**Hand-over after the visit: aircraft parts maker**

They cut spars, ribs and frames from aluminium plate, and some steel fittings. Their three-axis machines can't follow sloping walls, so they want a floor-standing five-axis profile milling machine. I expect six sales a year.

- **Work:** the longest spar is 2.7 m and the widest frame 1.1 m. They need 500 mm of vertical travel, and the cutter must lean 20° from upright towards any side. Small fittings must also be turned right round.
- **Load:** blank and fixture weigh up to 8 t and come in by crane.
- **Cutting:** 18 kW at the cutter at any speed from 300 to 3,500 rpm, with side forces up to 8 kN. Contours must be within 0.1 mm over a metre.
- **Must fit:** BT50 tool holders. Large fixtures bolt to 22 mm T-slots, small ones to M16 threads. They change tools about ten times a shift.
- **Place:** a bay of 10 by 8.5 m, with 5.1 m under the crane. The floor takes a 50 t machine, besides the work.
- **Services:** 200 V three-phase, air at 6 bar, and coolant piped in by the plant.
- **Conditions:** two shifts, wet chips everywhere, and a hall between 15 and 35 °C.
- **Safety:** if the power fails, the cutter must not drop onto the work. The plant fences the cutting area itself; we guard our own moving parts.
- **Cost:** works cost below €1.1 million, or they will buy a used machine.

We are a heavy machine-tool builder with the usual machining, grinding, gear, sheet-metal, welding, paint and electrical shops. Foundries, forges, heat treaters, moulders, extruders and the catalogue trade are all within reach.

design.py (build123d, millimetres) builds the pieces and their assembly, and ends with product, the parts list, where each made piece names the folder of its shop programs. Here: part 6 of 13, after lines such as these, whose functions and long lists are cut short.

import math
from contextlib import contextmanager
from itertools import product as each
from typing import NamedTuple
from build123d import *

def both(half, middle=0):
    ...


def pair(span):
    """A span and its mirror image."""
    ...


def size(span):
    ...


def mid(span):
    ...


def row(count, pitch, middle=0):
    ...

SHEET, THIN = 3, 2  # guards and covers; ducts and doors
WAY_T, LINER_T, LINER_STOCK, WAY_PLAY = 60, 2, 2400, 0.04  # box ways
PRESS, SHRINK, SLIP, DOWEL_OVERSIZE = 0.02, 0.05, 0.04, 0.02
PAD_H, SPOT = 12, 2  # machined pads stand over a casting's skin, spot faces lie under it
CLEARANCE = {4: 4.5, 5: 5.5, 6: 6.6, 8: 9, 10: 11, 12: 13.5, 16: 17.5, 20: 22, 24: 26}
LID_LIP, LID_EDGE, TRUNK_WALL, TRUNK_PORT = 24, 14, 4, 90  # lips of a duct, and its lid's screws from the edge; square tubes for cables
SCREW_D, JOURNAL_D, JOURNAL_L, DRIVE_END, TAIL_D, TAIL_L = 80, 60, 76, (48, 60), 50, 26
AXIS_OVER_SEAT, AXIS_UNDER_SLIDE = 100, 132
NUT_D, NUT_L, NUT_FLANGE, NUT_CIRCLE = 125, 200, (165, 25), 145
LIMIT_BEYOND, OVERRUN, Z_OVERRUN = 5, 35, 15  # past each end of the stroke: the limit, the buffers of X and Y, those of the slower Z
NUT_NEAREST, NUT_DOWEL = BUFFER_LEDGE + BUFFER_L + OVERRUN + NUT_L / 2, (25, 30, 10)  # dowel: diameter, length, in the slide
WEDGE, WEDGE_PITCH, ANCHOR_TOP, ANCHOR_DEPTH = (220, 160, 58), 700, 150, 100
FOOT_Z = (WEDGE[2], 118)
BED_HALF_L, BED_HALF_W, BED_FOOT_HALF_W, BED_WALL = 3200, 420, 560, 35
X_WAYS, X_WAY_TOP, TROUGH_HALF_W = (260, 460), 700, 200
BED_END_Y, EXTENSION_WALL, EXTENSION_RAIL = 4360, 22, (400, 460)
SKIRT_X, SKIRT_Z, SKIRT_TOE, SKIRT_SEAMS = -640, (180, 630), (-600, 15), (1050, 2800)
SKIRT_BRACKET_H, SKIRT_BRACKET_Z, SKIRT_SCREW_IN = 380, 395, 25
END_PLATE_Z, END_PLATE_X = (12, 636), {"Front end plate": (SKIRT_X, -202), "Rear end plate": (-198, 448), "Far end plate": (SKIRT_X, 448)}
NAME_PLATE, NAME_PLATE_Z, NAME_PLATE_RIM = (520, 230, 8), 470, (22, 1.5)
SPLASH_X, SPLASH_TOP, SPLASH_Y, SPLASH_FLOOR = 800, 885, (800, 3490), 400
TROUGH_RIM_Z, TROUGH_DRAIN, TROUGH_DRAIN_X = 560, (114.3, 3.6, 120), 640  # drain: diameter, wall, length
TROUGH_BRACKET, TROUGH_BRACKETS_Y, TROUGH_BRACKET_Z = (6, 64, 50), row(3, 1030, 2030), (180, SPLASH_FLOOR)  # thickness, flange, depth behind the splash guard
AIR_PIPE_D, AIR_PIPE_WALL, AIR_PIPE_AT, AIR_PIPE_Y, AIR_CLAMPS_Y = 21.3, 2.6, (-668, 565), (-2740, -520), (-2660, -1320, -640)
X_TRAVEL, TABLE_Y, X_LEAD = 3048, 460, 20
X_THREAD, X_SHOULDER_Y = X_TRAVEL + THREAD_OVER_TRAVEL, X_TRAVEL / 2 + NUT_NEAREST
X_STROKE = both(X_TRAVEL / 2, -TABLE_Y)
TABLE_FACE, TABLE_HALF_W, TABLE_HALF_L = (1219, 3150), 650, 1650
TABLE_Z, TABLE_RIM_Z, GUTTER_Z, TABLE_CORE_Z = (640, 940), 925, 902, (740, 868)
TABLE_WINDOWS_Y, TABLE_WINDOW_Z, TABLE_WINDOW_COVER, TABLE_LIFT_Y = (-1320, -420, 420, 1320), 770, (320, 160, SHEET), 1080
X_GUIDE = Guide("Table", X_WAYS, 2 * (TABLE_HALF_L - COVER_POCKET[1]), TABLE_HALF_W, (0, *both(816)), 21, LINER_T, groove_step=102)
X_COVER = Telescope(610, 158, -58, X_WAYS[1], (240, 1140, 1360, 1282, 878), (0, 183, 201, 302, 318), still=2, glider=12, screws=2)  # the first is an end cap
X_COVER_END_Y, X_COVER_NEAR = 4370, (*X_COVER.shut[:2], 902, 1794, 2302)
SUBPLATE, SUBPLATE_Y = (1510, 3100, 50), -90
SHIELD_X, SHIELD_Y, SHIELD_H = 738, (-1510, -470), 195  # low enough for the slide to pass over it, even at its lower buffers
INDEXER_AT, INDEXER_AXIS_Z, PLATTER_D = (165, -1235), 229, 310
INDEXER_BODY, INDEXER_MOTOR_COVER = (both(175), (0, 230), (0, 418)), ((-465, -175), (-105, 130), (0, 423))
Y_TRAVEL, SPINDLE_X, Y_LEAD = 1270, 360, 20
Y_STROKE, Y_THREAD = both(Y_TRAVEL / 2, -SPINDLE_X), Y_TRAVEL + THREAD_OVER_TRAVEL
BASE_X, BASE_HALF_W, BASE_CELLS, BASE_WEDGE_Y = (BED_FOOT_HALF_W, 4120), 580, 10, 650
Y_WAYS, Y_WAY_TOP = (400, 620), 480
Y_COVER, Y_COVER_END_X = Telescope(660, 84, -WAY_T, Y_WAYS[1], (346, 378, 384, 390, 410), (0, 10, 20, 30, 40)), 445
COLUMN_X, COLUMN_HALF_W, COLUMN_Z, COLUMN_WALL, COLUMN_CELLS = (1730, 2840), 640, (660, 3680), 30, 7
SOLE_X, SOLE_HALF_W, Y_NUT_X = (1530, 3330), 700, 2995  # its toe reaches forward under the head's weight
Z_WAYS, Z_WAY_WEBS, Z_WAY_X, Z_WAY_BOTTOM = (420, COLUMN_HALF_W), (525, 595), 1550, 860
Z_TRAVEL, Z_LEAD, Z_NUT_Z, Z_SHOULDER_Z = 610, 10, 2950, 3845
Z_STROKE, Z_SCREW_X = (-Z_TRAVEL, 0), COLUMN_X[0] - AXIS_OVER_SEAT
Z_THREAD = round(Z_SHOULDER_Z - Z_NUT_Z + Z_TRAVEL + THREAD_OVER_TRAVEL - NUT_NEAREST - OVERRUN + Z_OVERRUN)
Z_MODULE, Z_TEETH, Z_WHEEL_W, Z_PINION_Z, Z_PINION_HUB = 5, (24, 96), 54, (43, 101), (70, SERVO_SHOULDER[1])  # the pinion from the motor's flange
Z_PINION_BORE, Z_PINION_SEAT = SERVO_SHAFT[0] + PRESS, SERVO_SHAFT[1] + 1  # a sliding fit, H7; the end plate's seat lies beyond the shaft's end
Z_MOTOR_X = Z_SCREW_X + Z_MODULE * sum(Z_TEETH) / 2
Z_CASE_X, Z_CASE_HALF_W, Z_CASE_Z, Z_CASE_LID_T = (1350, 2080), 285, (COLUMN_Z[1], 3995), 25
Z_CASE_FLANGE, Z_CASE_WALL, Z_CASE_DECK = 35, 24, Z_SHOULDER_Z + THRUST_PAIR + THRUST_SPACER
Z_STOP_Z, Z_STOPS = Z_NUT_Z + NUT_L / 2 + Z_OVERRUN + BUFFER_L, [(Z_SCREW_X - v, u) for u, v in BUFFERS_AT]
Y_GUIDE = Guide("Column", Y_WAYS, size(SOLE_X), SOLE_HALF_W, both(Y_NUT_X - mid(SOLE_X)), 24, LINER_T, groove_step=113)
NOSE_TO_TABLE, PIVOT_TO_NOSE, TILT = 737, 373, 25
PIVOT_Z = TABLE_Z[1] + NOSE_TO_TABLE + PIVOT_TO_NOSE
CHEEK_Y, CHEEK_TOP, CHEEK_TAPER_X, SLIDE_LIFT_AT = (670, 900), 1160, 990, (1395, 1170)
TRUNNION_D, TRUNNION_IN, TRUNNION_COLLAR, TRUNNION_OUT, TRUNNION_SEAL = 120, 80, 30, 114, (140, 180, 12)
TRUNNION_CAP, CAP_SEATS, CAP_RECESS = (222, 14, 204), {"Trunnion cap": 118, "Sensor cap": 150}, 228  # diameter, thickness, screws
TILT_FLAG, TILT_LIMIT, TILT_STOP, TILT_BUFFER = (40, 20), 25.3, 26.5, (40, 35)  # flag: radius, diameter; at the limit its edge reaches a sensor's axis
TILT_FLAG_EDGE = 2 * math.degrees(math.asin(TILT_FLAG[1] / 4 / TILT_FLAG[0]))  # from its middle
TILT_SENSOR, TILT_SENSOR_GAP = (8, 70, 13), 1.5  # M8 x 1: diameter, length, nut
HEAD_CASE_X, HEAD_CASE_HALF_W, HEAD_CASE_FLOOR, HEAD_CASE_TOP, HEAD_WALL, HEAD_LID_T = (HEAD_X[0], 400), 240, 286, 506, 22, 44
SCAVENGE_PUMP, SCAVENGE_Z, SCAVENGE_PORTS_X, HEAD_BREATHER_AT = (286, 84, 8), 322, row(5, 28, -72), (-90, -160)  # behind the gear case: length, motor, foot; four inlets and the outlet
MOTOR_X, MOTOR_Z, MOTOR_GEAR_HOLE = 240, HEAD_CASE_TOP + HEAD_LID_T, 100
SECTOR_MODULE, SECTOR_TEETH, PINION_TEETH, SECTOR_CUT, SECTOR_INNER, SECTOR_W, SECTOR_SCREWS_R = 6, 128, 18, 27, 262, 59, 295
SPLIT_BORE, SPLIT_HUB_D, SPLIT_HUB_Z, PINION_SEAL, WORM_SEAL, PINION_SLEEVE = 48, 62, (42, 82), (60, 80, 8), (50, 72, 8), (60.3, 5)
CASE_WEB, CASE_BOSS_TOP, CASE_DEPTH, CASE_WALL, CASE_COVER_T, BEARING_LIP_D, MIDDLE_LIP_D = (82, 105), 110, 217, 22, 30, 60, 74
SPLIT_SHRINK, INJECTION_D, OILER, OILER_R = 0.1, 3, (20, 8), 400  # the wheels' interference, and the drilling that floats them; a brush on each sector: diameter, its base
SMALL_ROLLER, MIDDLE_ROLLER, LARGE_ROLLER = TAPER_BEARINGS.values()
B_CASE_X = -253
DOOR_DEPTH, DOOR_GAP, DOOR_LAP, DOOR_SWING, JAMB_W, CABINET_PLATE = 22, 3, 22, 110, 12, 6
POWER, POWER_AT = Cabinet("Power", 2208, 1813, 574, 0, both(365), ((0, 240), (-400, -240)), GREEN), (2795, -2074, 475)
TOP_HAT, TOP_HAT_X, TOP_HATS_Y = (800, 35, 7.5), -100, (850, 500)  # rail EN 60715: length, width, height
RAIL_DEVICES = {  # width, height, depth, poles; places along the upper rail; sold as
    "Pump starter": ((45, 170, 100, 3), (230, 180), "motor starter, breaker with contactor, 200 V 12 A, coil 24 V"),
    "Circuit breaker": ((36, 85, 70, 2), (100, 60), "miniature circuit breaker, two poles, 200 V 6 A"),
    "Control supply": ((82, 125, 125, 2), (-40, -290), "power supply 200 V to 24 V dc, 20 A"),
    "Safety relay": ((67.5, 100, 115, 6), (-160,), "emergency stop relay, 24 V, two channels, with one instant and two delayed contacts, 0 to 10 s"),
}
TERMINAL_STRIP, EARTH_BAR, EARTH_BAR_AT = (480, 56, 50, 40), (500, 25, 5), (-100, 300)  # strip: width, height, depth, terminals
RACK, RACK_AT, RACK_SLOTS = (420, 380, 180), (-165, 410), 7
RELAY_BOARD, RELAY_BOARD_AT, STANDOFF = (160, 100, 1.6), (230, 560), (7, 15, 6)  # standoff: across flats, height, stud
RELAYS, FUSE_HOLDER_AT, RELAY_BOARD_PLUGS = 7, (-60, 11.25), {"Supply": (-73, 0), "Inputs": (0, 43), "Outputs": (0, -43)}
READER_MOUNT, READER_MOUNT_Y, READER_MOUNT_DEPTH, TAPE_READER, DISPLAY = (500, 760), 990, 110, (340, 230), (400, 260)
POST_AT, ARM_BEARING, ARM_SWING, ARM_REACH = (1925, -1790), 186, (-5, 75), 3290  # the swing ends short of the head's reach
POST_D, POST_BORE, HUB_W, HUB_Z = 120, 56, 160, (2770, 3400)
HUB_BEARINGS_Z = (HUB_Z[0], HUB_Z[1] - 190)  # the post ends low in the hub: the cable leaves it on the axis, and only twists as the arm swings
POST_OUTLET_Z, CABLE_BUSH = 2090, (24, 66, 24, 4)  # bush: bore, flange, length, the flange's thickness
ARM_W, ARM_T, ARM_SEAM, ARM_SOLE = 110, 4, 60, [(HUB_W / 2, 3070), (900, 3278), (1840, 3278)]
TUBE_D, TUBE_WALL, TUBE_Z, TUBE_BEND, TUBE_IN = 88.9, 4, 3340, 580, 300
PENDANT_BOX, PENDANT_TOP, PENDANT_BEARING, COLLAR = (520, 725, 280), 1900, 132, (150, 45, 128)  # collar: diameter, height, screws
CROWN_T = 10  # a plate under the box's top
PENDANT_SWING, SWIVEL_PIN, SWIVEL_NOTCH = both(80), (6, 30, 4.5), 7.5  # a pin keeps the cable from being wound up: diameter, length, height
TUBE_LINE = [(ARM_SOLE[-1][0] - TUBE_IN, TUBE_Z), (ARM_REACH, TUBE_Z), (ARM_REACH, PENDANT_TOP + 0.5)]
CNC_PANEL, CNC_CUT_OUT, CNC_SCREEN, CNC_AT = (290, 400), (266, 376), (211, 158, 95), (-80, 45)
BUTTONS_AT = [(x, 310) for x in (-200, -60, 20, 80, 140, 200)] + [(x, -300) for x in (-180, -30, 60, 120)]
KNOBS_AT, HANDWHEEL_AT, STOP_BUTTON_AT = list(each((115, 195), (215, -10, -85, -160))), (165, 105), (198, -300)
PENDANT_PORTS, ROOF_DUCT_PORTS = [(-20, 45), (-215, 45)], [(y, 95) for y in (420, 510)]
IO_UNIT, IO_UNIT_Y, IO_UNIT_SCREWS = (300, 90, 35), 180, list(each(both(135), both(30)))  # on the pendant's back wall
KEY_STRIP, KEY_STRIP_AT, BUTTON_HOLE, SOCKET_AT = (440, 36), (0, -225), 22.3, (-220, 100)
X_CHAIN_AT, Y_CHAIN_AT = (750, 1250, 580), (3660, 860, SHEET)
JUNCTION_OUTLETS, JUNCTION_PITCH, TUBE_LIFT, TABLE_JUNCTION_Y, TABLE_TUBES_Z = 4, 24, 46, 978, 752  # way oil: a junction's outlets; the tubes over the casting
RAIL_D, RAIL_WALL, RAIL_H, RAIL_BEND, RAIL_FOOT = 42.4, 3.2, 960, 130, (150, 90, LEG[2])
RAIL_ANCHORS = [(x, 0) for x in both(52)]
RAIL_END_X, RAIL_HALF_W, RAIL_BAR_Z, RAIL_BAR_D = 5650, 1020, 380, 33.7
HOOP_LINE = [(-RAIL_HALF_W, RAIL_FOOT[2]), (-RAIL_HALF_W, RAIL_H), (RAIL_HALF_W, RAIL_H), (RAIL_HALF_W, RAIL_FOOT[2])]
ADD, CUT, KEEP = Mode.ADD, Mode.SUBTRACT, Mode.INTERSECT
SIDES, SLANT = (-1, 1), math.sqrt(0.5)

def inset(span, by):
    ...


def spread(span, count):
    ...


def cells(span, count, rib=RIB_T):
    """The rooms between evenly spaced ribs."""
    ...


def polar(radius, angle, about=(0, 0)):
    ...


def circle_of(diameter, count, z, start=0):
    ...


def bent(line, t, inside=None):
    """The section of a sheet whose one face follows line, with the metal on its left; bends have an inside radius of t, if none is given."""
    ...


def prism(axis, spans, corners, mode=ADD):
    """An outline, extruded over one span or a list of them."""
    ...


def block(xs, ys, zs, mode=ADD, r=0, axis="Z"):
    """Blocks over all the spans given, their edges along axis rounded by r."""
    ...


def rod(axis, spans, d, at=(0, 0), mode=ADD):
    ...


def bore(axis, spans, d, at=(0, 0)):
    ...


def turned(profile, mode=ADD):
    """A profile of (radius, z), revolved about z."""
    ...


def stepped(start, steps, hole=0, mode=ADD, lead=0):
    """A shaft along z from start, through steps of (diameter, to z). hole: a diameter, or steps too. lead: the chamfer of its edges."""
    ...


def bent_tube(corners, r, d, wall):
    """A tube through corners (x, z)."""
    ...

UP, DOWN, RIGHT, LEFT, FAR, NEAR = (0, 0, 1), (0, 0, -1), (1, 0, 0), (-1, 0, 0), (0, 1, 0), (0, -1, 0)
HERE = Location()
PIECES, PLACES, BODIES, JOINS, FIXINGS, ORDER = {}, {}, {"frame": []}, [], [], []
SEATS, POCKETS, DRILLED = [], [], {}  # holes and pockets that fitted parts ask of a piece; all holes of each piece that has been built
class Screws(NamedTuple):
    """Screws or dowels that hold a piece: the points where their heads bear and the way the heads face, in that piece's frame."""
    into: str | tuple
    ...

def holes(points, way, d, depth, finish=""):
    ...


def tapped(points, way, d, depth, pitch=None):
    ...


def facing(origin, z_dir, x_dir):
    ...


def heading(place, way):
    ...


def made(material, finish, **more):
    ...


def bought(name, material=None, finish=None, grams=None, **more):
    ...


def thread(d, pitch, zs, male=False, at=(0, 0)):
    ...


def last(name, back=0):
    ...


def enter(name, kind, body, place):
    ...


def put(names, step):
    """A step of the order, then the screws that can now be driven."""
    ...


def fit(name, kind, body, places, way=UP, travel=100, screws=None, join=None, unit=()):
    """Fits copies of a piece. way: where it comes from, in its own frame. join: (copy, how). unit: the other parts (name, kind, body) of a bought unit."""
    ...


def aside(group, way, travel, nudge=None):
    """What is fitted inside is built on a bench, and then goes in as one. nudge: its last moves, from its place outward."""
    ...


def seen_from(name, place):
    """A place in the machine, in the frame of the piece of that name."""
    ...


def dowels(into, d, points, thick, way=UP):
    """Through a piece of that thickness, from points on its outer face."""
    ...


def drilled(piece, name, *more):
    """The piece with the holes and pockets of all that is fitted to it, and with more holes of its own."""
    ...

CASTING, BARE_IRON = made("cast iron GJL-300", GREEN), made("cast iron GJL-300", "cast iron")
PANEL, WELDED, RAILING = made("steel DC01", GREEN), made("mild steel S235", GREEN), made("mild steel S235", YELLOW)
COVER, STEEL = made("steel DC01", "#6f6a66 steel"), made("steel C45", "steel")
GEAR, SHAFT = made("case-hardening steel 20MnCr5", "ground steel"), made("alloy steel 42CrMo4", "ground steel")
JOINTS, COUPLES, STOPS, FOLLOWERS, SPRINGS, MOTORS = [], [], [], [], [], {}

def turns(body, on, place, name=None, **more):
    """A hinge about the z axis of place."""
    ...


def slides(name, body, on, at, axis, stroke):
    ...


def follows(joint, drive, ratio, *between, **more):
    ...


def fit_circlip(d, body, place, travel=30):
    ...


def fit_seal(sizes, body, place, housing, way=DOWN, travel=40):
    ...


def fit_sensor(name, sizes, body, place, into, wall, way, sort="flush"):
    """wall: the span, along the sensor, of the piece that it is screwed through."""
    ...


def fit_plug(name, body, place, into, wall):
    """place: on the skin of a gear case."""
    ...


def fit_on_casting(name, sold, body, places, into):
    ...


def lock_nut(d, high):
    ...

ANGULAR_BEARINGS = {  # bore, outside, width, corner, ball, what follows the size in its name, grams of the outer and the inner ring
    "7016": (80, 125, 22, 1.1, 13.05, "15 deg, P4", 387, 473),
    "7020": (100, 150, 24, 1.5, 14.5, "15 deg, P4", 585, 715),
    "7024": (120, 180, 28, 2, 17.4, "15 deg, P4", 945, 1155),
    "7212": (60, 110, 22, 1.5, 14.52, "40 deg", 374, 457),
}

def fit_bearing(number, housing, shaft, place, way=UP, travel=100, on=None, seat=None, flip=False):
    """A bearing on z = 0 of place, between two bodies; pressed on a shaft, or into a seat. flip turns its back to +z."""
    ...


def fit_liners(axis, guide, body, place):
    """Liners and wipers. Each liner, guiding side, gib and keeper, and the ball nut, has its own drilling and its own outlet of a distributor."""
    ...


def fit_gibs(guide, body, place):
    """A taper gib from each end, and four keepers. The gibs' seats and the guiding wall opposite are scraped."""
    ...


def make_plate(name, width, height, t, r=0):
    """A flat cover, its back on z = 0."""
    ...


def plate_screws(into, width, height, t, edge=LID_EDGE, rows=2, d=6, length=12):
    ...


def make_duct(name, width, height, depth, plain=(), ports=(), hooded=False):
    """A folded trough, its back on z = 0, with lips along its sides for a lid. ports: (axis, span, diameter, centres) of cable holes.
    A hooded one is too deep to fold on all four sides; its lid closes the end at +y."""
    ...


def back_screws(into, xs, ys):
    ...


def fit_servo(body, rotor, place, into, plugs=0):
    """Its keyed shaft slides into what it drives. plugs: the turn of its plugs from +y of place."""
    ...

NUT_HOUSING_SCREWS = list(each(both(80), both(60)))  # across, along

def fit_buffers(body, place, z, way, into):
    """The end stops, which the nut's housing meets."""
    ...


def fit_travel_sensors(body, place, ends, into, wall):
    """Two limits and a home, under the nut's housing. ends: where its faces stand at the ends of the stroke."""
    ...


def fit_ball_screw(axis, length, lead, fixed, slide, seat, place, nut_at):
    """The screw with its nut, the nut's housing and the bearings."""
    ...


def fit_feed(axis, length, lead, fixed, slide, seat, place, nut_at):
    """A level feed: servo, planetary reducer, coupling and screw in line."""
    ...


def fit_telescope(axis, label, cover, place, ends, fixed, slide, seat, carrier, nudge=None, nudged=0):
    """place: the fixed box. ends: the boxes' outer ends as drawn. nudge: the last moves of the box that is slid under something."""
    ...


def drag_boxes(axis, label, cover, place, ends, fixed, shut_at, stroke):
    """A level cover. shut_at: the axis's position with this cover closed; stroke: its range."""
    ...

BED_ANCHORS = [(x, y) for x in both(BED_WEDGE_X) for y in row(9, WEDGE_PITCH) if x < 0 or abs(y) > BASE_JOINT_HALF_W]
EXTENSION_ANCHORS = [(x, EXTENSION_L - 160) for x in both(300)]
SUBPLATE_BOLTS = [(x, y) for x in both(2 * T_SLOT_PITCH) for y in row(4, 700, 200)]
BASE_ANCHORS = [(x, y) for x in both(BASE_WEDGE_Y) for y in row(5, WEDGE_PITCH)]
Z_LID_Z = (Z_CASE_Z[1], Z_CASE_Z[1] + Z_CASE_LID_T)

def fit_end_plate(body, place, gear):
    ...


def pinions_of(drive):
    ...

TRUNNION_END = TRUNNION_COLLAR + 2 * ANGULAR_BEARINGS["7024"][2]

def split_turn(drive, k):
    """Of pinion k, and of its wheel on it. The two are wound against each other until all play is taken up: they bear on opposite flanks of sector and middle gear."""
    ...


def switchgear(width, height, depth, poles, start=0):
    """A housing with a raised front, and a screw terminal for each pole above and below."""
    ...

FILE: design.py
def make_top_hat_rail():
    length, width, high = TOP_HAT
    side = [(13.5, 0), (13.5, high - 1), (width / 2, high - 1), (width / 2, high), (12.5, high), (12.5, 1)]
    with BuildPart() as rail:
        prism("X", both(length / 2), side + [(-u, v) for u, v in side[::-1]])
        return drilled(rail, "Top-hat rail")


def rail_clip(width):
    """A hook and a sprung catch, under a housing that stands on the rail."""
    edge, high = TOP_HAT[1] / 2, TOP_HAT[2]
    for side in SIDES:
        prism("X", both(width / 2), [(side * u, v) for u, v in ((edge, high), (edge, high - 1), (edge - 0.6, high - 1), (edge + 0.4, high - 3.5), (edge + 1.5, high - 3.5), (edge + 1.5, high))])

def make_rail_device(name):
    sizes = RAIL_DEVICES[name][0]
    with BuildPart() as device:
        switchgear(*sizes, TOP_HAT[2])
        rail_clip(sizes[0])
    return device.part


def make_terminal_strip():
    with BuildPart() as strip:
        switchgear(*TERMINAL_STRIP, TOP_HAT[2])
        rail_clip(TERMINAL_STRIP[0])
    return strip.part


EARTH_POINTS = [(x, 0, EARTH_BAR[2]) for x in row(10, 42)]


def make_earth_bar():
    with BuildPart() as bar:
        block(both(EARTH_BAR[0] / 2), both(EARTH_BAR[1] / 2), (0, EARTH_BAR[2]))
        return drilled(bar, "Earth bar", tapped(EARTH_POINTS, DOWN, 6, EARTH_BAR[2]))


def make_cnc_rack():
    width, height, depth = RACK
    with BuildPart() as rack:
        block(both(width / 2 + 20), both(height / 2), (0, SHEET))
        block(both(width / 2), both(height / 2), (0, depth - 6))
        block(cells(both(width / 2), RACK_SLOTS, 3), both(height / 2 - 25), (depth - 6, depth))  # supply, processor, axis and input cards
        block([both(8, x) for x in row(RACK_SLOTS, width / RACK_SLOTS)], pair((30, 100)), (depth - 5, depth), CUT)
        return drilled(rack, "CNC rack")


RELAY_BOARD_HOLES = list(each(both(48), both(RELAY_BOARD[1] / 2 - 6)))  # beside the terminals, where the screwdriver pushes


def make_relay_board():
    """Seven relays, by which the control switches the valves and the pumps' starters."""
    with BuildPart() as board:
        block(both(RELAY_BOARD[0] / 2), both(RELAY_BOARD[1] / 2), (0, RELAY_BOARD[2]))
        bore("Z", (0, RELAY_BOARD[2]), 4.3, RELAY_BOARD_HOLES)
        bore("Z", (0, RELAY_BOARD[2]), 2.7, FUSE_HOLDER_AT)
    return board.part


def make_standoff():
    flats, high, stud = STANDOFF
    catch = high + RELAY_BOARD[2] + 0.1
    with BuildPart() as standoff:
        prism("Z", (0, high), [p[:2] for p in circle_of(flats / math.cos(math.pi / 6), 6, 0)])
        rod("Z", (-stud, 0), 4)
        turned([(0, high), (2, high), (2, catch), (2.6, catch), (1.4, catch + 4), (0, catch + 4)])
        block(both(0.7), both(3), (high - 5, catch + 4), CUT)
    return standoff.part


def make_reader_mount():
    """Its face is z = 0; its legs reach forward to the cabinet's frame."""
    half, high = READER_MOUNT[0] / 2, READER_MOUNT[1] / 2
    with BuildPart() as mount:
        prism("Y", both(high), bent([(half, READER_MOUNT_DEPTH), (half, 0), (-half, 0), (-half, READER_MOUNT_DEPTH)], SHEET))
        for name, sizes in (("Tape reader", TAPE_READER), ("Position display", DISPLAY)):
            block(both(sizes[0] / 2 - 1), both(sizes[1] / 2 - 19, seen_from("Reader mount", PLACES[name][0]).position.Y), (-SHEET, 0), CUT)
        return drilled(mount, "Reader mount")


def make_tape_reader():
    width, height = TAPE_READER
    reels = [(x, 20) for x in both(90)]
    with BuildPart() as reader:
        block(both(width / 2 + 20), both(height / 2), (0, SHEET), r=4)
        block(both(width / 2 - 2), both(height / 2 - 20), (-140, 0))
        rod("Z", (0, 44), 40, reels)
        rod("Z", [(10, 12), (38, 40)], 140, reels)
        block(both(30), (-100, -55), (0, 45), r=5)  # the reading head
        rod("Z", (0, 40), 16, [(x, -80) for x in both(65)])
        return drilled(reader, "Tape reader")


def make_position_display():
    width, height = DISPLAY
    with BuildPart() as display:
        block(both(width / 2 + 20), both(height / 2), (0, SHEET), r=4)
        block(both(width / 2 - 2), both(height / 2 - 20), (-60, 90))
        block(both(width / 2 - 30), cells(both(height / 2 - 35), 5, 10), (88, 90), CUT)
        return drilled(display, "Position display")


# ---- Pendant
ARM_BEARINGS, STOP_PIN = ANGULAR_BEARINGS["7016"][:3], (16, 60, HUB_Z[0] - 19)  # the pin: diameter, length, height


def make_pendant_post():
    low, high = HUB_BEARINGS_Z
    journal, _, width = ARM_BEARINGS
    ways = holes([(-POST_D / 2, 0, POST_OUTLET_Z)], RIGHT, 40, POST_D / 2, "flat")  # for the cable
    with BuildPart() as post:
        stepped(POWER_AT[2] + CABINET_PLATE, [(POST_D, low - 6), (92, low), (journal + PRESS, low + width), (journal - 1, high), (journal + PRESS / 2, high + width), (journal, high + width + 22)], POST_BORE, lead=1)
        return drilled(post, "Pendant post", ways, holes((POST_D / 2, 0, STOP_PIN[2]), LEFT, STOP_PIN[0], POST_D / 2, "reamed"))


HUB_SKIRT = (HUB_Z[0] - 30, HUB_Z[0])


def hub_bores():
    """(diameter, to z), from below."""
    _, seat, width = ARM_BEARINGS
    return [(seat + 1, HUB_SKIRT[1]), (seat, HUB_BEARINGS_Z[0] + width), (seat - 12, HUB_BEARINGS_Z[1]), (seat - 2 * PRESS, HUB_BEARINGS_Z[1] + width), (seat + 1, HUB_Z[1])]


def stop_pin_room(d, turns):
    """What a radial pin sweeps between two turns."""
    ends = [[polar(r, turn, polar(d / 2, turn + side * 90)) for r in (0, HUB_W)] for side, turn in zip(SIDES, turns)]
    return [*ends[0], polar(HUB_W, mid(turns)), *ends[1][::-1]]


def make_arm_hub():
    with BuildPart() as hub:
        block(both(HUB_W / 2), both(HUB_W / 2), (HUB_SKIRT[0], HUB_Z[1]), r=8)
        stepped(HUB_SKIRT[0], hub_bores(), mode=CUT)
        prism("Z", (HUB_SKIRT[0], HUB_SKIRT[1] - 8), stop_pin_room(STOP_PIN[0] + DOWEL_OVERSIZE, pair(ARM_SWING)[0]), CUT)
        return drilled(hub, "Arm hub", holes((HUB_W / 2, 0, TUBE_Z), LEFT, POST_BORE, HUB_W / 2, "flat"))


def make_cable_bush():
    """Its flange lies on z = 0; both mouths are rounded."""
    hole, flange, length, t = CABLE_BUSH
    with BuildPart() as bush:
        turned([(hole / 2, -length, 8), (POST_BORE / 2, -length, 1), (POST_BORE / 2, 0), (flange / 2, 0), (flange / 2, t, 1), (hole / 2, t, 8)])
    return bush.part


def make_arm_channel():
    half, low = ARM_W / 2, ARM_SOLE[1][1] + ARM_SEAM
    with BuildPart() as channel:
        prism("X", (ARM_SOLE[0][0], ARM_SOLE[-1][0]), bent([(half, low), (half, HUB_Z[1]), (-half, HUB_Z[1]), (-half, low)], ARM_T))
    return channel.part


def make_arm_cheek():
    """Butt-welded under a leg of the channel, and ground flush."""
    top = ARM_SOLE[1][1] + ARM_SEAM
    with BuildPart() as cheek:
        prism("Y", both(ARM_T / 2), [*ARM_SOLE, (ARM_SOLE[-1][0], top), (ARM_SOLE[0][0], top)])
    return cheek.part


def make_arm_sole():
    start = Vector(*ARM_SOLE[0]) + (Vector(*ARM_SOLE[1]) - Vector(*ARM_SOLE[0])).normalized() * 2
    with BuildPart() as sole:
        prism("Y", both(ARM_W / 2 - ARM_T), bent([(start.X, start.Y), *ARM_SOLE[1:]], ARM_T))
    return sole.part


def make_arm_bulkhead():
    with BuildPart() as bulkhead:
        block((0, 10), both(ARM_W / 2 - ARM_T), (ARM_SOLE[-1][1] + ARM_T, HUB_Z[1] - ARM_T), r=ARM_T, axis="X")
        bore("X", (0, 10), TUBE_D, (0, TUBE_Z))
    return bulkhead.part


def make_pendant_tube():
    with BuildPart() as tube:
        bent_tube(TUBE_LINE, TUBE_BEND, TUBE_D, TUBE_WALL)
    return tube.part


def make_swivel_collar():
    d, high, _ = COLLAR
    with BuildPart() as collar:
        stepped(0, [(d, 24), (112, high)], [(105, 12.5), (TUBE_D + 0.5, high)], lead=1)
        return drilled(collar, "Swivel collar", holes((d / 2, 0, SWIVEL_PIN[2]), LEFT, SWIVEL_PIN[0], 25, "reamed"))


def make_swivel_ring():
    with BuildPart() as ring:
        stepped(0, [(104, 12)], TUBE_D)
        prism("Z", (0, SWIVEL_NOTCH), stop_pin_room(SWIVEL_PIN[0], PENDANT_SWING), CUT)
    return ring.part


def make_hub_cap():
    return make_plate("Hub cap", HUB_W + 12, HUB_W + 12, SHEET, r=10)


def make_pendant_box():
    return make_duct("Pendant box", *PENDANT_BOX, ports=[
        ("Y", (0, PENDANT_BOX[1]), 76, (0, PENDANT_BOX[2] / 2)),  # to its tube
        ("Y", (-PENDANT_BOX[1], 0), 24, PENDANT_PORTS),  # leads
        ("X", (0, PENDANT_BOX[0]), 36, SOCKET_AT),  # socket
    ])


def make_pendant_crown():
    """Takes the collar's screws, and is welded to the box's back, and all round to its top."""
    (width, height, depth), top = PENDANT_BOX, PENDANT_BOX[1] / 2 - THIN
    with BuildPart() as crown:
        block(both(width / 2 - LID_LIP - 1), (top - CROWN_T, top), (2 * THIN, depth - 3 * THIN))
        bore("Y", (0, height), 76, (0, depth / 2))
        return drilled(crown, "Pendant crown")


def make_pendant_face():
    zs = (0, THIN)
    with BuildPart() as face:
        block(both(PENDANT_BOX[0] / 2), both(PENDANT_BOX[1] / 2), zs, r=4)
        block(*(both(side / 2, at) for side, at in zip(CNC_CUT_OUT, CNC_AT)), zs, CUT)
        block(both(KEY_STRIP[0] / 2 - 20, KEY_STRIP_AT[0]), both(10, KEY_STRIP_AT[1]), zs, CUT)
        bore("Z", zs, BUTTON_HOLE, [*BUTTONS_AT, *KNOBS_AT, HANDWHEEL_AT, STOP_BUTTON_AT])
        return drilled(face, "Pendant face")


def make_cnc_panel():
    with BuildPart() as panel:
        block(*(both(side / 2) for side in CNC_PANEL), (0, 5))
        block(*(both(side / 2 - 1) for side in CNC_CUT_OUT), (-65, 0))
        block(both(CNC_SCREEN[0] / 2 + 1.5), both(CNC_SCREEN[1] / 2 + 1.5, CNC_SCREEN[2]), (3.5, 5), CUT)
        block([both(7, x) for x in row(13, 19)], [both(7, y) for y in row(8, 19, -105)], (5, 7))
        return drilled(panel, "CNC panel")


def make_cnc_screen():
    with BuildPart() as screen:
        block(both(CNC_SCREEN[0] / 2), both(CNC_SCREEN[1] / 2, CNC_SCREEN[2]), (3.5, 4.7))
    return screen.part


def make_key_strip():
    with BuildPart() as strip:
        block(*(both(side / 2) for side in KEY_STRIP), (0, 5), r=3)
        block([both(11, x) for x in row(14, 28)], both(9), (5, 12), r=2)
        return drilled(strip, "Key strip")


def make_stop_button():
    with BuildPart() as button:
        turned([(0, -14), (11, -14), (11, 0), (15, 0), (15, 10), (10, 12), (10, 18), (20, 20), (20, 30, 6), (0, 30)])
    return button.part


def make_operator(head, grip=None):
    """Snaps into a 22 mm hole; its contacts are inside. head: (radius, z) over the panel; grip: (x, y, z spans) of a knob's bar."""
    r = BUTTON_HOLE / 2
    with BuildPart() as operator:
        turned([(0, -52), (r - 1, -52), (r - 1, -12), (r + 0.5, -THIN - 0.1), (r - 0.15, -THIN - 0.1), (r - 0.15, 0), *head, (0, head[-1][1])])
        bore("Z", (-52, -48), 4, [(0, y) for y in both(5)])  # terminals
        if grip:
            block(*grip, r=size(grip[0]) / 2 - 0.5)
    return operator.part


def make_push_button():
    return make_operator([(15, 0), (15, 9), (13, 11), (11.3, 11), (11.3, 13)])


def make_selector_knob():
    return make_operator([(20, 0), (20, 4), (15, 10)], (both(4), both(18), (4, 26)))


def make_handwheel():
    return make_operator([(40, 0), (40, 6), (32, 10), (30, 26)], (both(5, 20), both(5), (26, 46)))


def make_contact_block():
    with BuildPart() as contacts:
        stepped(-15, [(28, -THIN)], 22)
        block(both(15), both(20), (-52, -15), r=2)
        bore("Z", (-52, -48), 6.6, list(each(both(9), both(14))))  # terminals
    return contacts.part


def make_pendant_io_unit():
    with BuildPart() as unit:
        block(both(IO_UNIT[0] / 2), both(IO_UNIT[1] / 2), (0, IO_UNIT[2]), r=3)
        return drilled(unit, "Pendant IO unit")


def make_pendant_socket():
    with BuildPart() as socket:
        block(both(30), both(62.5), (0, 4), r=4)
        block(both(22), both(40), (4, 32), r=8, axis="X")
        return drilled(socket, "Pendant socket")


def make_pendant_handle():
    with BuildPart() as handle:
        bent_tube([(-125, 0), (-125, 48), (125, 48), (125, 0)], 24, 14, 4)
    return handle.part


# ---- Guard rail


def make_rail_hoop():
    with BuildPart() as hoop:
        bent_tube(HOOP_LINE, RAIL_BEND, RAIL_D, RAIL_WALL)
    return hoop.part


def make_rail_foot():
    with BuildPart() as foot:
        block(both(RAIL_FOOT[0] / 2), both(RAIL_FOOT[1] / 2), (0, RAIL_FOOT[2]), r=10)
        bore("Z", (0, RAIL_FOOT[2]), CLEARANCE[12], RAIL_ANCHORS)
    return foot.part


def make_rail_bar():
    with BuildPart() as bar:
        rod("X", both(RAIL_HALF_W - 10), RAIL_BAR_D)
        bore("X", both(RAIL_HALF_W), RAIL_BAR_D - 2 * RAIL_WALL)
        bore("Z", both(RAIL_D), RAIL_D, [(x, 0) for x in both(RAIL_HALF_W)])
    return bar.part


# ---- Assembly: foundation and bed
def fit_wedges(place, anchors):
    wedge = bought("foundation wedge leveller with anchor bolt M20, 8000 kg", "cast iron", "grey paint", 12500, threads=[thread(20, 2.5, (WEDGE[2], ANCHOR_TOP), True)])
    fit("Levelling wedge", wedge, "frame", [place * Pos(x, y, 0) * Rot(0, 0, 180 * (x > 0)) for x, y in anchors])


def fit_anchors(place, anchors):
    fit("Hex nut", bought("ISO4032 M20"), "frame", [place * Pos(x, y, FOOT_Z[1]) for x, y in anchors], travel=40)


BED_ENDS = [Rot(0, 0, turn) * Pos(0, BED_HALF_L, 0) for turn in (0, 180)]
fit_wedges(HERE, BED_ANCHORS)
fit("Bed", CASTING, "frame", HERE)
fit_anchors(HERE, BED_ANCHORS)
for end in BED_ENDS:
    fit_wedges(end, EXTENSION_ANCHORS)
    fit("Bed extension", CASTING, "frame", end, UP, 100, Screws("Bed", "Cap", 20, 60, 30, [(x, 30, z) for x in both(330) for z in (180, 560)], FAR))
    fit_anchors(end, EXTENSION_ANCHORS)

# ---- Assembly: X axis
slides("X", "table", "frame", (0, TABLE_Y, X_WAY_TOP), FAR, inset(X_STROKE, -OVERRUN))
X_FEED = facing((0, X_SHOULDER_Y, X_WAY_TOP + LINER_T - AXIS_UNDER_SLIDE), NEAR, RIGHT)
fit_feed("X", X_THREAD, X_LEAD, "frame", "table", "Bed", X_FEED, X_SHOULDER_Y - TABLE_Y)
follows("X screw", "X", 360 / X_LEAD, "X ball screw-1", "X ball nut-1", unit=True)
TABLE = Pos(0, TABLE_Y, 0)
X_GUIDE_AT = TABLE * Pos(0, 0, X_WAY_TOP)
with aside("lined table", UP, 300):
    fit("Table", made("cast iron GJL-300", "#77746f steel"), "table", TABLE, screws=Screws("Nut housing", "Cap", 20, 80, 48, [(x, y, X_WAY_TOP + 50) for x, y in NUT_HOUSING_SCREWS], sunk=190))
    fit_liners("X", X_GUIDE, "table", X_GUIDE_AT)
    fit_on_casting("Tube clip", ("twin tube clip 6 on stud M8", "PA6", "black plastic"), "table", [TABLE * facing((TABLE_HALF_W, y, TABLE_TUBES_Z), RIGHT, FAR) for y in both(450)], "Table")
fit_gibs(X_GUIDE, "table", X_GUIDE_AT)
fit("Table window cover", PANEL, "table", [TABLE * facing((-TABLE_HALF_W, y, TABLE_WINDOW_Z), LEFT, NEAR) for y in TABLE_WINDOWS_Y], screws=plate_screws("Table", *TABLE_WINDOW_COVER))

X_COVER_FAR = [shut + (end - shut) * X_STROKE[1] / -X_STROKE[0] for end, shut in zip(X_COVER_NEAR, X_COVER.shut)]
for label, turn, ends, shut_at in (("X near", 0, X_COVER_NEAR, X_STROKE[0]), ("X far", 180, X_COVER_FAR, X_STROKE[1])):
    boxes = ("X", label, X_COVER, Rot(0, 0, turn) * Pos(0, -X_COVER_END_Y, X_WAY_TOP), ends, "frame")
    fit_telescope(*boxes, "table", ("Bed", "Bed extension"), "Table", [heading(Rot(0, 0, turn), (0, -150, 0))], 3)
    drag_boxes(*boxes, shut_at, X_STROKE)

# ---- Assembly: the bed's skirts and the air line
BRACKETS_Y = (*SKIRT_SEAMS, BED_END_Y - 2 * SKIRT_SCREW_IN)
fit("Skirt bracket", WELDED, "frame", [Pos(-BED_HALF_W, side * y, SKIRT_BRACKET_Z) * Rot(180 * (side < 0), 0, 0) for side in SIDES for y in BRACKETS_Y], LEFT,
    screws=Screws(("Bed", "Bed extension"), "Cap", 10, 25, 5, [(-5, -72, z) for z in both(160)], LEFT))
SKIRTS = {"Middle skirt": [both(SKIRT_SEAMS[0])], "Side skirt": pair(SKIRT_SEAMS), "End skirt": pair((SKIRT_SEAMS[1], BED_END_Y))}
for name, spans in SKIRTS.items():
    heads = [(SKIRT_X, y, z) for y in both(size(spans[0]) / 2 - SKIRT_SCREW_IN) for z in both(130, SKIRT_BRACKET_Z)]
    fit(name, PANEL, "frame", [Pos(0, mid(span), 0) for span in spans], LEFT, screws=Screws("Skirt bracket", "Button", 8, 16, SHEET, heads, LEFT))
for name, xs in END_PLATE_X.items():
    heads = [(x - mid(xs), z, SHEET) for x in (max(xs[0] + 20, -390), min(xs[1] - 30, 375)) for z in both(245)]
    side = SIDES[name == "Far end plate"]
    fit(name, PANEL, "frame", facing((mid(xs), side * BED_END_Y, mid(END_PLATE_Z)), (0, side, 0), RIGHT), screws=Screws("Bed extension", "Button", 8, 16, SHEET, heads))
fit("Name plate", made("aluminium 5052-H32", "light grey paint"), "frame", facing((SKIRT_X, 0, NAME_PLATE_Z), LEFT, NEAR), screws=plate_screws("Middle skirt", *NAME_PLATE))
with aside("air line", LEFT, 100):
    fit("Air pipe", made("mild steel S235", "#6d7560 paint", threads=[thread(AIR_PIPE_D, 1.814, zs, True) for zs in ((0, 15), (size(AIR_PIPE_Y) - 15, size(AIR_PIPE_Y)))]),
        "frame", facing((AIR_PIPE_AT[0], AIR_PIPE_Y[0], AIR_PIPE_AT[1]), FAR, RIGHT))
    fit("Pipe clamp", bought("split pipe clamp 21.3, DIN 3015", "PP", "dark grey plastic"), "frame", [facing((SKIRT_X, y, AIR_PIPE_AT[1]), LEFT, UP) for y in AIR_CLAMPS_Y], FAR, 2300,
        Screws(tuple(SKIRTS), "Cap", 6, 50, 40, [(x, 0, 40) for x in both(20)], sunk=6), ("Air pipe-1", "clamp"))
    fit("Air cock", bought("air ball valve 1/2 with hose coupler", "brass", "brass", 380, threads=[thread(AIR_PIPE_D, 1.814, (-14, 0))]), "frame",
        [facing((AIR_PIPE_AT[0], y, AIR_PIPE_AT[1]), (0, side, 0), UP) for side, y in zip(SIDES, AIR_PIPE_Y)])

# ---- Assembly: subplate, chip shield and indexer
SUBPLATE_AT = TABLE * Pos(0, SUBPLATE_Y, TABLE_Z[1])
WORK_Z = TABLE_Z[1] + SUBPLATE[2]
for x, y in SUBPLATE_BOLTS:  # dropped into the gutter and slid along the slot
    t_nut = enter("T nut", bought("T-nut DIN 508, slot 22, M20", "steel C45", "blackened steel", threads=[thread(20, 2.5, (-36, -8))]), "table", SUBPLATE_AT * Pos(x, y, 0))
    put(["T nut"], {"put": [t_nut], "path": [[0, TABLE_FACE[1] / 2 + 25 - SUBPLATE_Y - y, 0], [0, 0, 100]]})
fit("Subplate", made("aluminium tooling plate", "aluminium"), "table", SUBPLATE_AT, screws=Screws("T nut", "Cap", 20, 60, 28, [(x, y, 28) for x, y in SUBPLATE_BOLTS], sunk=22))
fit("Chip shield", made("galvanised steel DX51D", "#8f96ad steel"), "table", TABLE * Pos(SHIELD_X, SHIELD_Y[0], WORK_Z), screws=back_screws("Subplate", [-35], inset((0, size(SHIELD_Y)), 220)))
INDEXER, INDEXER_SOLD = TABLE * Pos(*INDEXER_AT, WORK_Z), "rotary indexer, 310 platter, with servo motor, worm drive and air brake"
fit("Indexer body", bought(INDEXER_SOLD, "cast iron", "#c9c8bd paint", 125000), "table", INDEXER,
    screws=Screws("Subplate", "Cap", 16, 50, 25, [(x, y, 25) for x in both(152) for y in inset(INDEXER_BODY[1], -24)]),
    unit=[("Indexer platter", bought(INDEXER_SOLD, "steel C45", "#4a4540 steel", 45000), "platter")])
turns("platter", "table", INDEXER * facing((0, 0, INDEXER_AXIS_Z), FAR, RIGHT), "indexer")


# ---- Assembly: Y axis
BASE, COLUMN = Pos(mid(BASE_X), 0, 0) * Rot(0, 0, -90), Pos(SPINDLE_X, 0, 0)
fit_wedges(BASE, BASE_ANCHORS)
fit("Column base", CASTING, "frame", BASE, UP, 100, Screws("Bed", "Cap", 24, 80, 44, [(x, 44 - size(BASE_X) / 2, z) for x in both(660) for z in (190, 310)], FAR, sunk=6))
fit_anchors(BASE, BASE_ANCHORS)
slides("Y", "column", "frame", (SPINDLE_X + mid(SOLE_X), 0, Y_WAY_TOP), RIGHT, inset(Y_STROKE, -OVERRUN))
Y_FEED = facing((SPINDLE_X + Y_NUT_X + Y_STROKE[1] + NUT_NEAREST, 0, Y_WAY_TOP + LINER_T - AXIS_UNDER_SLIDE), LEFT, NEAR)
fit_feed("Y", Y_THREAD, Y_LEAD, "frame", "column", "Column base", Y_FEED, Y_STROKE[1] + NUT_NEAREST)
follows("Y screw", "Y", 360 / Y_LEAD, "Y ball screw-1", "Y ball nut-1", unit=True)
Y_GUIDE_AT = COLUMN * Pos(mid(SOLE_X), 0, Y_WAY_TOP) * Rot(0, 0, 90)
with aside("lined column", UP, 400):
    fit("Column", CASTING, "column", COLUMN, screws=Screws("Nut housing", "Cap", 20, 80, 48, [(Y_NUT_X + u, v, Y_WAY_TOP + 50) for v, u in NUT_HOUSING_SCREWS], reach=200))
    fit_liners("Y", Y_GUIDE, "column", Y_GUIDE_AT)
fit_gibs(Y_GUIDE, "column", Y_GUIDE_AT)
Y_COVER_ENDS = [shut - Y_STROKE[0] * k / (len(Y_COVER.shut) - 1) for k, shut in enumerate(Y_COVER.shut)]
Y_BOXES = ("Y", "Y", Y_COVER, Pos(Y_COVER_END_X, 0, Y_WAY_TOP) * Rot(0, 0, -90), Y_COVER_ENDS, "frame")
fit_telescope(*Y_BOXES, "column", "Column base", "Column", [[BASE_X[0] - Y_COVER_END_X - 10, 0, 0], [0, 0, 4 - Y_COVER.skirt], [200, 0, 0]])
drag_boxes(*Y_BOXES, Y_STROKE[0], Y_STROKE)
X_DRAG, Y_DRAG = facing(X_CHAIN_AT, UP, FAR), Pos(Y_CHAIN_AT)
for side in SIDES:
    trough = Pos(0, side * mid(SPLASH_Y), 0)
    with aside(f"welded trough {side:+}", RIGHT, 60):
        fit("Chip trough", PANEL, "frame", trough)
        seam = (last("Chip trough"), "weld")
        fit("Trough end", PANEL, "frame", [trough * Pos(0, y, 0) for y in both((size(SPLASH_Y) + SHEET) / 2)], DOWN, 200, join=seam)
        fit("Trough bracket", WELDED, "frame", [Pos(0, side * y - TROUGH_BRACKET[0] / 2, 0) for y in TROUGH_BRACKETS_Y], RIGHT, 450, join=seam,
            screws=Screws("Bed", "Cap", 12, 35, TROUGH_BRACKET[0], [(BED_HALF_W + TROUGH_BRACKET[0], TROUGH_BRACKET[1] - 24, SPLASH_FLOOR - 30)], RIGHT))
        fit("Trough drain", WELDED, "frame", trough * Pos(TROUGH_DRAIN_X, 0, SPLASH_FLOOR), DOWN, join=seam)
        if side > 0:
            fit("X chain tray", PANEL, "frame", X_DRAG, FAR, join=seam)
fit("Splash bridge", PANEL, "frame", HERE, NEAR, 4400, Screws("Chip trough", "Button", 6, 12, SHEET, [(SPLASH_X - 2 * SHEET, y, z) for y in both(SPLASH_Y[0] + 30) for z in (770, 830)], LEFT))

# ---- Assembly: Z axis
slides("Z", "slide", "column", (SPINDLE_X + Z_WAY_X, 0, Z_NUT_Z), UP, Z_STROKE)
Z_FEED, Z_MOTOR = (COLUMN * facing((x, 0, z), DOWN, NEAR) for x, z in ((Z_SCREW_X, Z_SHOULDER_Z), (Z_MOTOR_X, Z_CASE_Z[1] + Z_CASE_LID_T)))
fit_buffers("column", Z_FEED, Z_SHOULDER_Z - Z_STOP_Z, 1, "Column")
fit_travel_sensors("column", Z_FEED, both((Z_TRAVEL + NUT_L) / 2, Z_SHOULDER_Z - Z_NUT_Z + Z_TRAVEL / 2), "Column", PAD_H + COLUMN_WALL)

with aside("Z feed", LEFT, 800):
    z_screw, z_flange = fit_ball_screw("Z", Z_THREAD, Z_LEAD, "column", "slide", "Column", Z_FEED, Z_SHOULDER_Z - Z_NUT_Z), COLUMN_Z[1] + Z_CASE_FLANGE
    z_feet = (COLUMN_X[0] + 70, Z_CASE_X[1] - 50)
    fit("Z gear case", CASTING, "column", COLUMN, UP, 350, [Screws("Column", "Cap", 24, 80, Z_CASE_FLANGE, [(x, y, z_flange) for x in z_feet for y in both(380)], sunk=SPOT),
                                                           dowels("Column", 16, [(mid(z_feet), y, z_flange + SPOT) for y in both(380)], Z_CASE_FLANGE + SPOT)])
    for name, x, z in (("Sight glass", Z_MOTOR_X, 36), ("Drain plug", Z_SCREW_X - 150, 12)):
        fit_plug(name, "column", COLUMN * facing((x, Z_CASE_HALF_W, Z_CASE_DECK + z), FAR, RIGHT), "Z gear case", Z_CASE_WALL)
    fit("Z wheel", GEAR, "Z screw", Z_FEED * Pos(0, 0, -JOURNAL_L - Z_WHEEL_W), DOWN, join=(z_screw, "press"))
    fit_circlip(DRIVE_END[0], "Z screw", Z_FEED * facing((0, 0, -JOURNAL_L - Z_WHEEL_W), DOWN, RIGHT))
    with aside("Z motor unit", UP, 150):
        z_rim = both(Z_CASE_HALF_W - Z_CASE_WALL / 2)
        fit("Z case lid", CASTING, "column", COLUMN, screws=[
            Screws("Z gear case", "Cap", 10, 35, Z_CASE_LID_T - 11, [(x, y, Z_LID_Z[1] - 11) for x in spread(inset(Z_CASE_X, 80), 3) for y in z_rim], sunk=11),
            dowels("Z gear case", 10, [(Z_MOTOR_X - 60, y, Z_LID_Z[1]) for y in z_rim], Z_CASE_LID_T)])
        fit_plug("Breather", "column", COLUMN * Pos(Z_MOTOR_X + 40, 190, Z_LID_Z[1]), "Z case lid", Z_CASE_LID_T)
        MOTORS["Z"] = fit_servo("column", "Z motor", Z_MOTOR * Rot(0, 0, 180), "Z case lid")
        fit("Z pinion", GEAR, "Z motor", Z_MOTOR * Rot(0, 0, 180))
        fit_end_plate("Z motor", Z_MOTOR * Pos(0, 0, Z_PINION_SEAT), "Z pinion")
turns("Z screw", "column", Z_FEED)
turns("Z motor", "column", Z_MOTOR)
follows("Z screw", "Z", 360 / Z_LEAD, "Z ball screw-1", "Z ball nut-1", unit=True)
follows("Z motor", "Z screw", -Z_TEETH[1] / Z_TEETH[0], "Z pinion-1", "Z wheel-1")


# ---- Assembly: head
HEAD = COLUMN * Pos(0, 0, PIVOT_Z)
SPINDLE, MOTOR = HEAD * Pos(0, 0, -PIVOT_TO_NOSE), HEAD * Pos(MOTOR_X, 0, MOTOR_Z)
A_CASE, B_CASE = HEAD * facing((0, -CHEEK_Y[1], 0), NEAR, RIGHT), HEAD * facing((B_CASE_X, 0, 0), LEFT, NEAR)
SCAVENGE = HEAD * facing((HEAD_CASE_X[1], 0, SCAVENGE_Z), RIGHT, FAR)
turns("saddle", "slide", HEAD * facing((0, 0, 0), NEAR, RIGHT), "A", range=list(both(TILT)))
turns("head", "saddle", HEAD * facing((0, 0, 0), LEFT, NEAR), "B", range=list(both(TILT)))
turns("spindle", "head", SPINDLE)
turns("spindle motor", "head", MOTOR)


def fit_trunnions(axis, reach, inner, outer, boss, housing):
    """One each side, reach from the pivot along axis; the second has the limit sensors."""
    for side, (cap, seat) in zip(SIDES, CAP_SEATS.items()):
        place, (_, t, circle) = HEAD * facing(Vector(axis) * side * reach, Vector(axis) * side, UP), TRUNNION_CAP
        fit("Trunnion", {**SHAFT, "threads": [thread(TRUNNION_D, 2, (TRUNNION_END + 2, TRUNNION_OUT), True)]}, inner, place, travel=350, join=(f"{boss}-1", "press"))
        fit_seal(TRUNNION_SEAL, outer, place * Pos(0, 0, TRUNNION_COLLAR - TRUNNION_SEAL[2] - 4), f"{housing}-1", UP, 250)
        fit_bearing("7024", outer, inner, place * Pos(0, 0, TRUNNION_COLLAR), travel=250, on=last("Trunnion"))
        fit("Lock nut M120", lock_nut(TRUNNION_D, 24), inner, place * Pos(0, 0, TRUNNION_END), travel=200)
        with aside(f"{inner} {cap.lower()}", heading(place, UP), 200):
            fit(cap, made("steel C45", "blackened steel"), outer, place, screws=Screws(housing, "Cap", 10, 35, t, circle_of(circle, 4, seat + t, 45), reach=120))
            for turn in both(TILT_LIMIT + TILT_FLAG_EDGE) if side > 0 else ():
                face = TRUNNION_OUT + TILT_SENSOR_GAP
                fit_sensor("Tilt sensor", TILT_SENSOR, outer, place * Pos(*polar(TILT_FLAG[0], turn), face) * Rot(180, 0, 0), cap, (face - seat - t, face - seat), DOWN, "flush, range 2 mm")


def fit_tilt_buffers(body, seats, way, into):
    places = [HEAD * facing(at, way, RIGHT) for at in seats]
    SEATS.extend((into, place, tapped((0, 0, 0), DOWN, 10, 22)) for place in places)
    fit("Tilt buffer", bought("domed polyurethane buffer {} x {} with stud M10".format(*TILT_BUFFER), "rubber PU", "black rubber", 60, threads=[thread(10, 1.5, (-16, 0), True)]), body, places, travel=20)


def fit_sector(drive, place, body, casting):
    screws = Screws(casting, "Cap", 16, 65, SECTOR_W - 18, [(*polar(SECTOR_SCREWS_R, turn), SECTOR_W - 18) for turn in row(4, 20)], sunk=18)
    pins = dowels(casting, 16, [(*polar(SECTOR_SCREWS_R, turn), SECTOR_W) for turn in both(20)], SECTOR_W)
    fit("Sector", SHAFT, body, place * Pos(0, 0, drive.sector_z) * Rot(0, 0, drive.bearing), screws=[screws, pins])
    return last("Sector")


def fit_pinions(axis, drive, place, body, seat, sector):
    """Both pinion shafts in their seals and inner bearings, with their wheels."""
    for k, at in enumerate(pinions_of(drive)):
        shaft, axle = f"{axis} pinion {k + 1}", place * Pos(*at, 0) * Rot(0, 0, split_turn(drive, k)[0])
        fit_seal(PINION_SEAL, body, axle * Pos(0, 0, drive.pinion_bearing_z - PINION_SEAL[2] - 2), seat)
        fit_bearing("33210", body, shaft, axle * Pos(0, 0, drive.pinion_bearing_z), UP, 250)
        fit(f"{axis} pinion shaft", GEAR, shaft, axle, DOWN, 350, join=(last("Bearing 33210 inner"), "press"))
        pinion = last(f"{axis} pinion shaft")
        if not drive.back:
            fit("Pinion sleeve", STEEL, shaft, axle * Pos(0, 0, drive.pinion_bearing_z + LARGE_ROLLER[2]), travel=300)
        fit("Split wheel", GEAR, shaft, axle * Rot(0, 0, split_turn(drive, k)[1]), join=(pinion, "press"))
        fit_bearing("32008", body, shaft, axle * Pos(0, 0, CASE_WEB[0]), on=pinion, flip=True)
        if drive.back:
            fit("Bearing shim", STEEL, body, axle * Pos(0, 0, CASE_WEB[0] + SMALL_ROLLER[2]))
        turns(shaft, body, axle)
        follows(shaft, axis, -SECTOR_TEETH / PINION_TEETH, pinion, sector)
    oiler = place * Rot(0, 0, drive.bearing) * facing((OILER_R, 0, drive.pinion_bearing_z - PINION_SEAL[2] - 2), DOWN, RIGHT)
    fit_on_casting("Sector oiler", ("way oil metering unit 0.1 cm3 with brush 20, on stud M8, for tube 4", "brass and nylon", "brass"), body, oiler, seat.rpartition("-")[0])
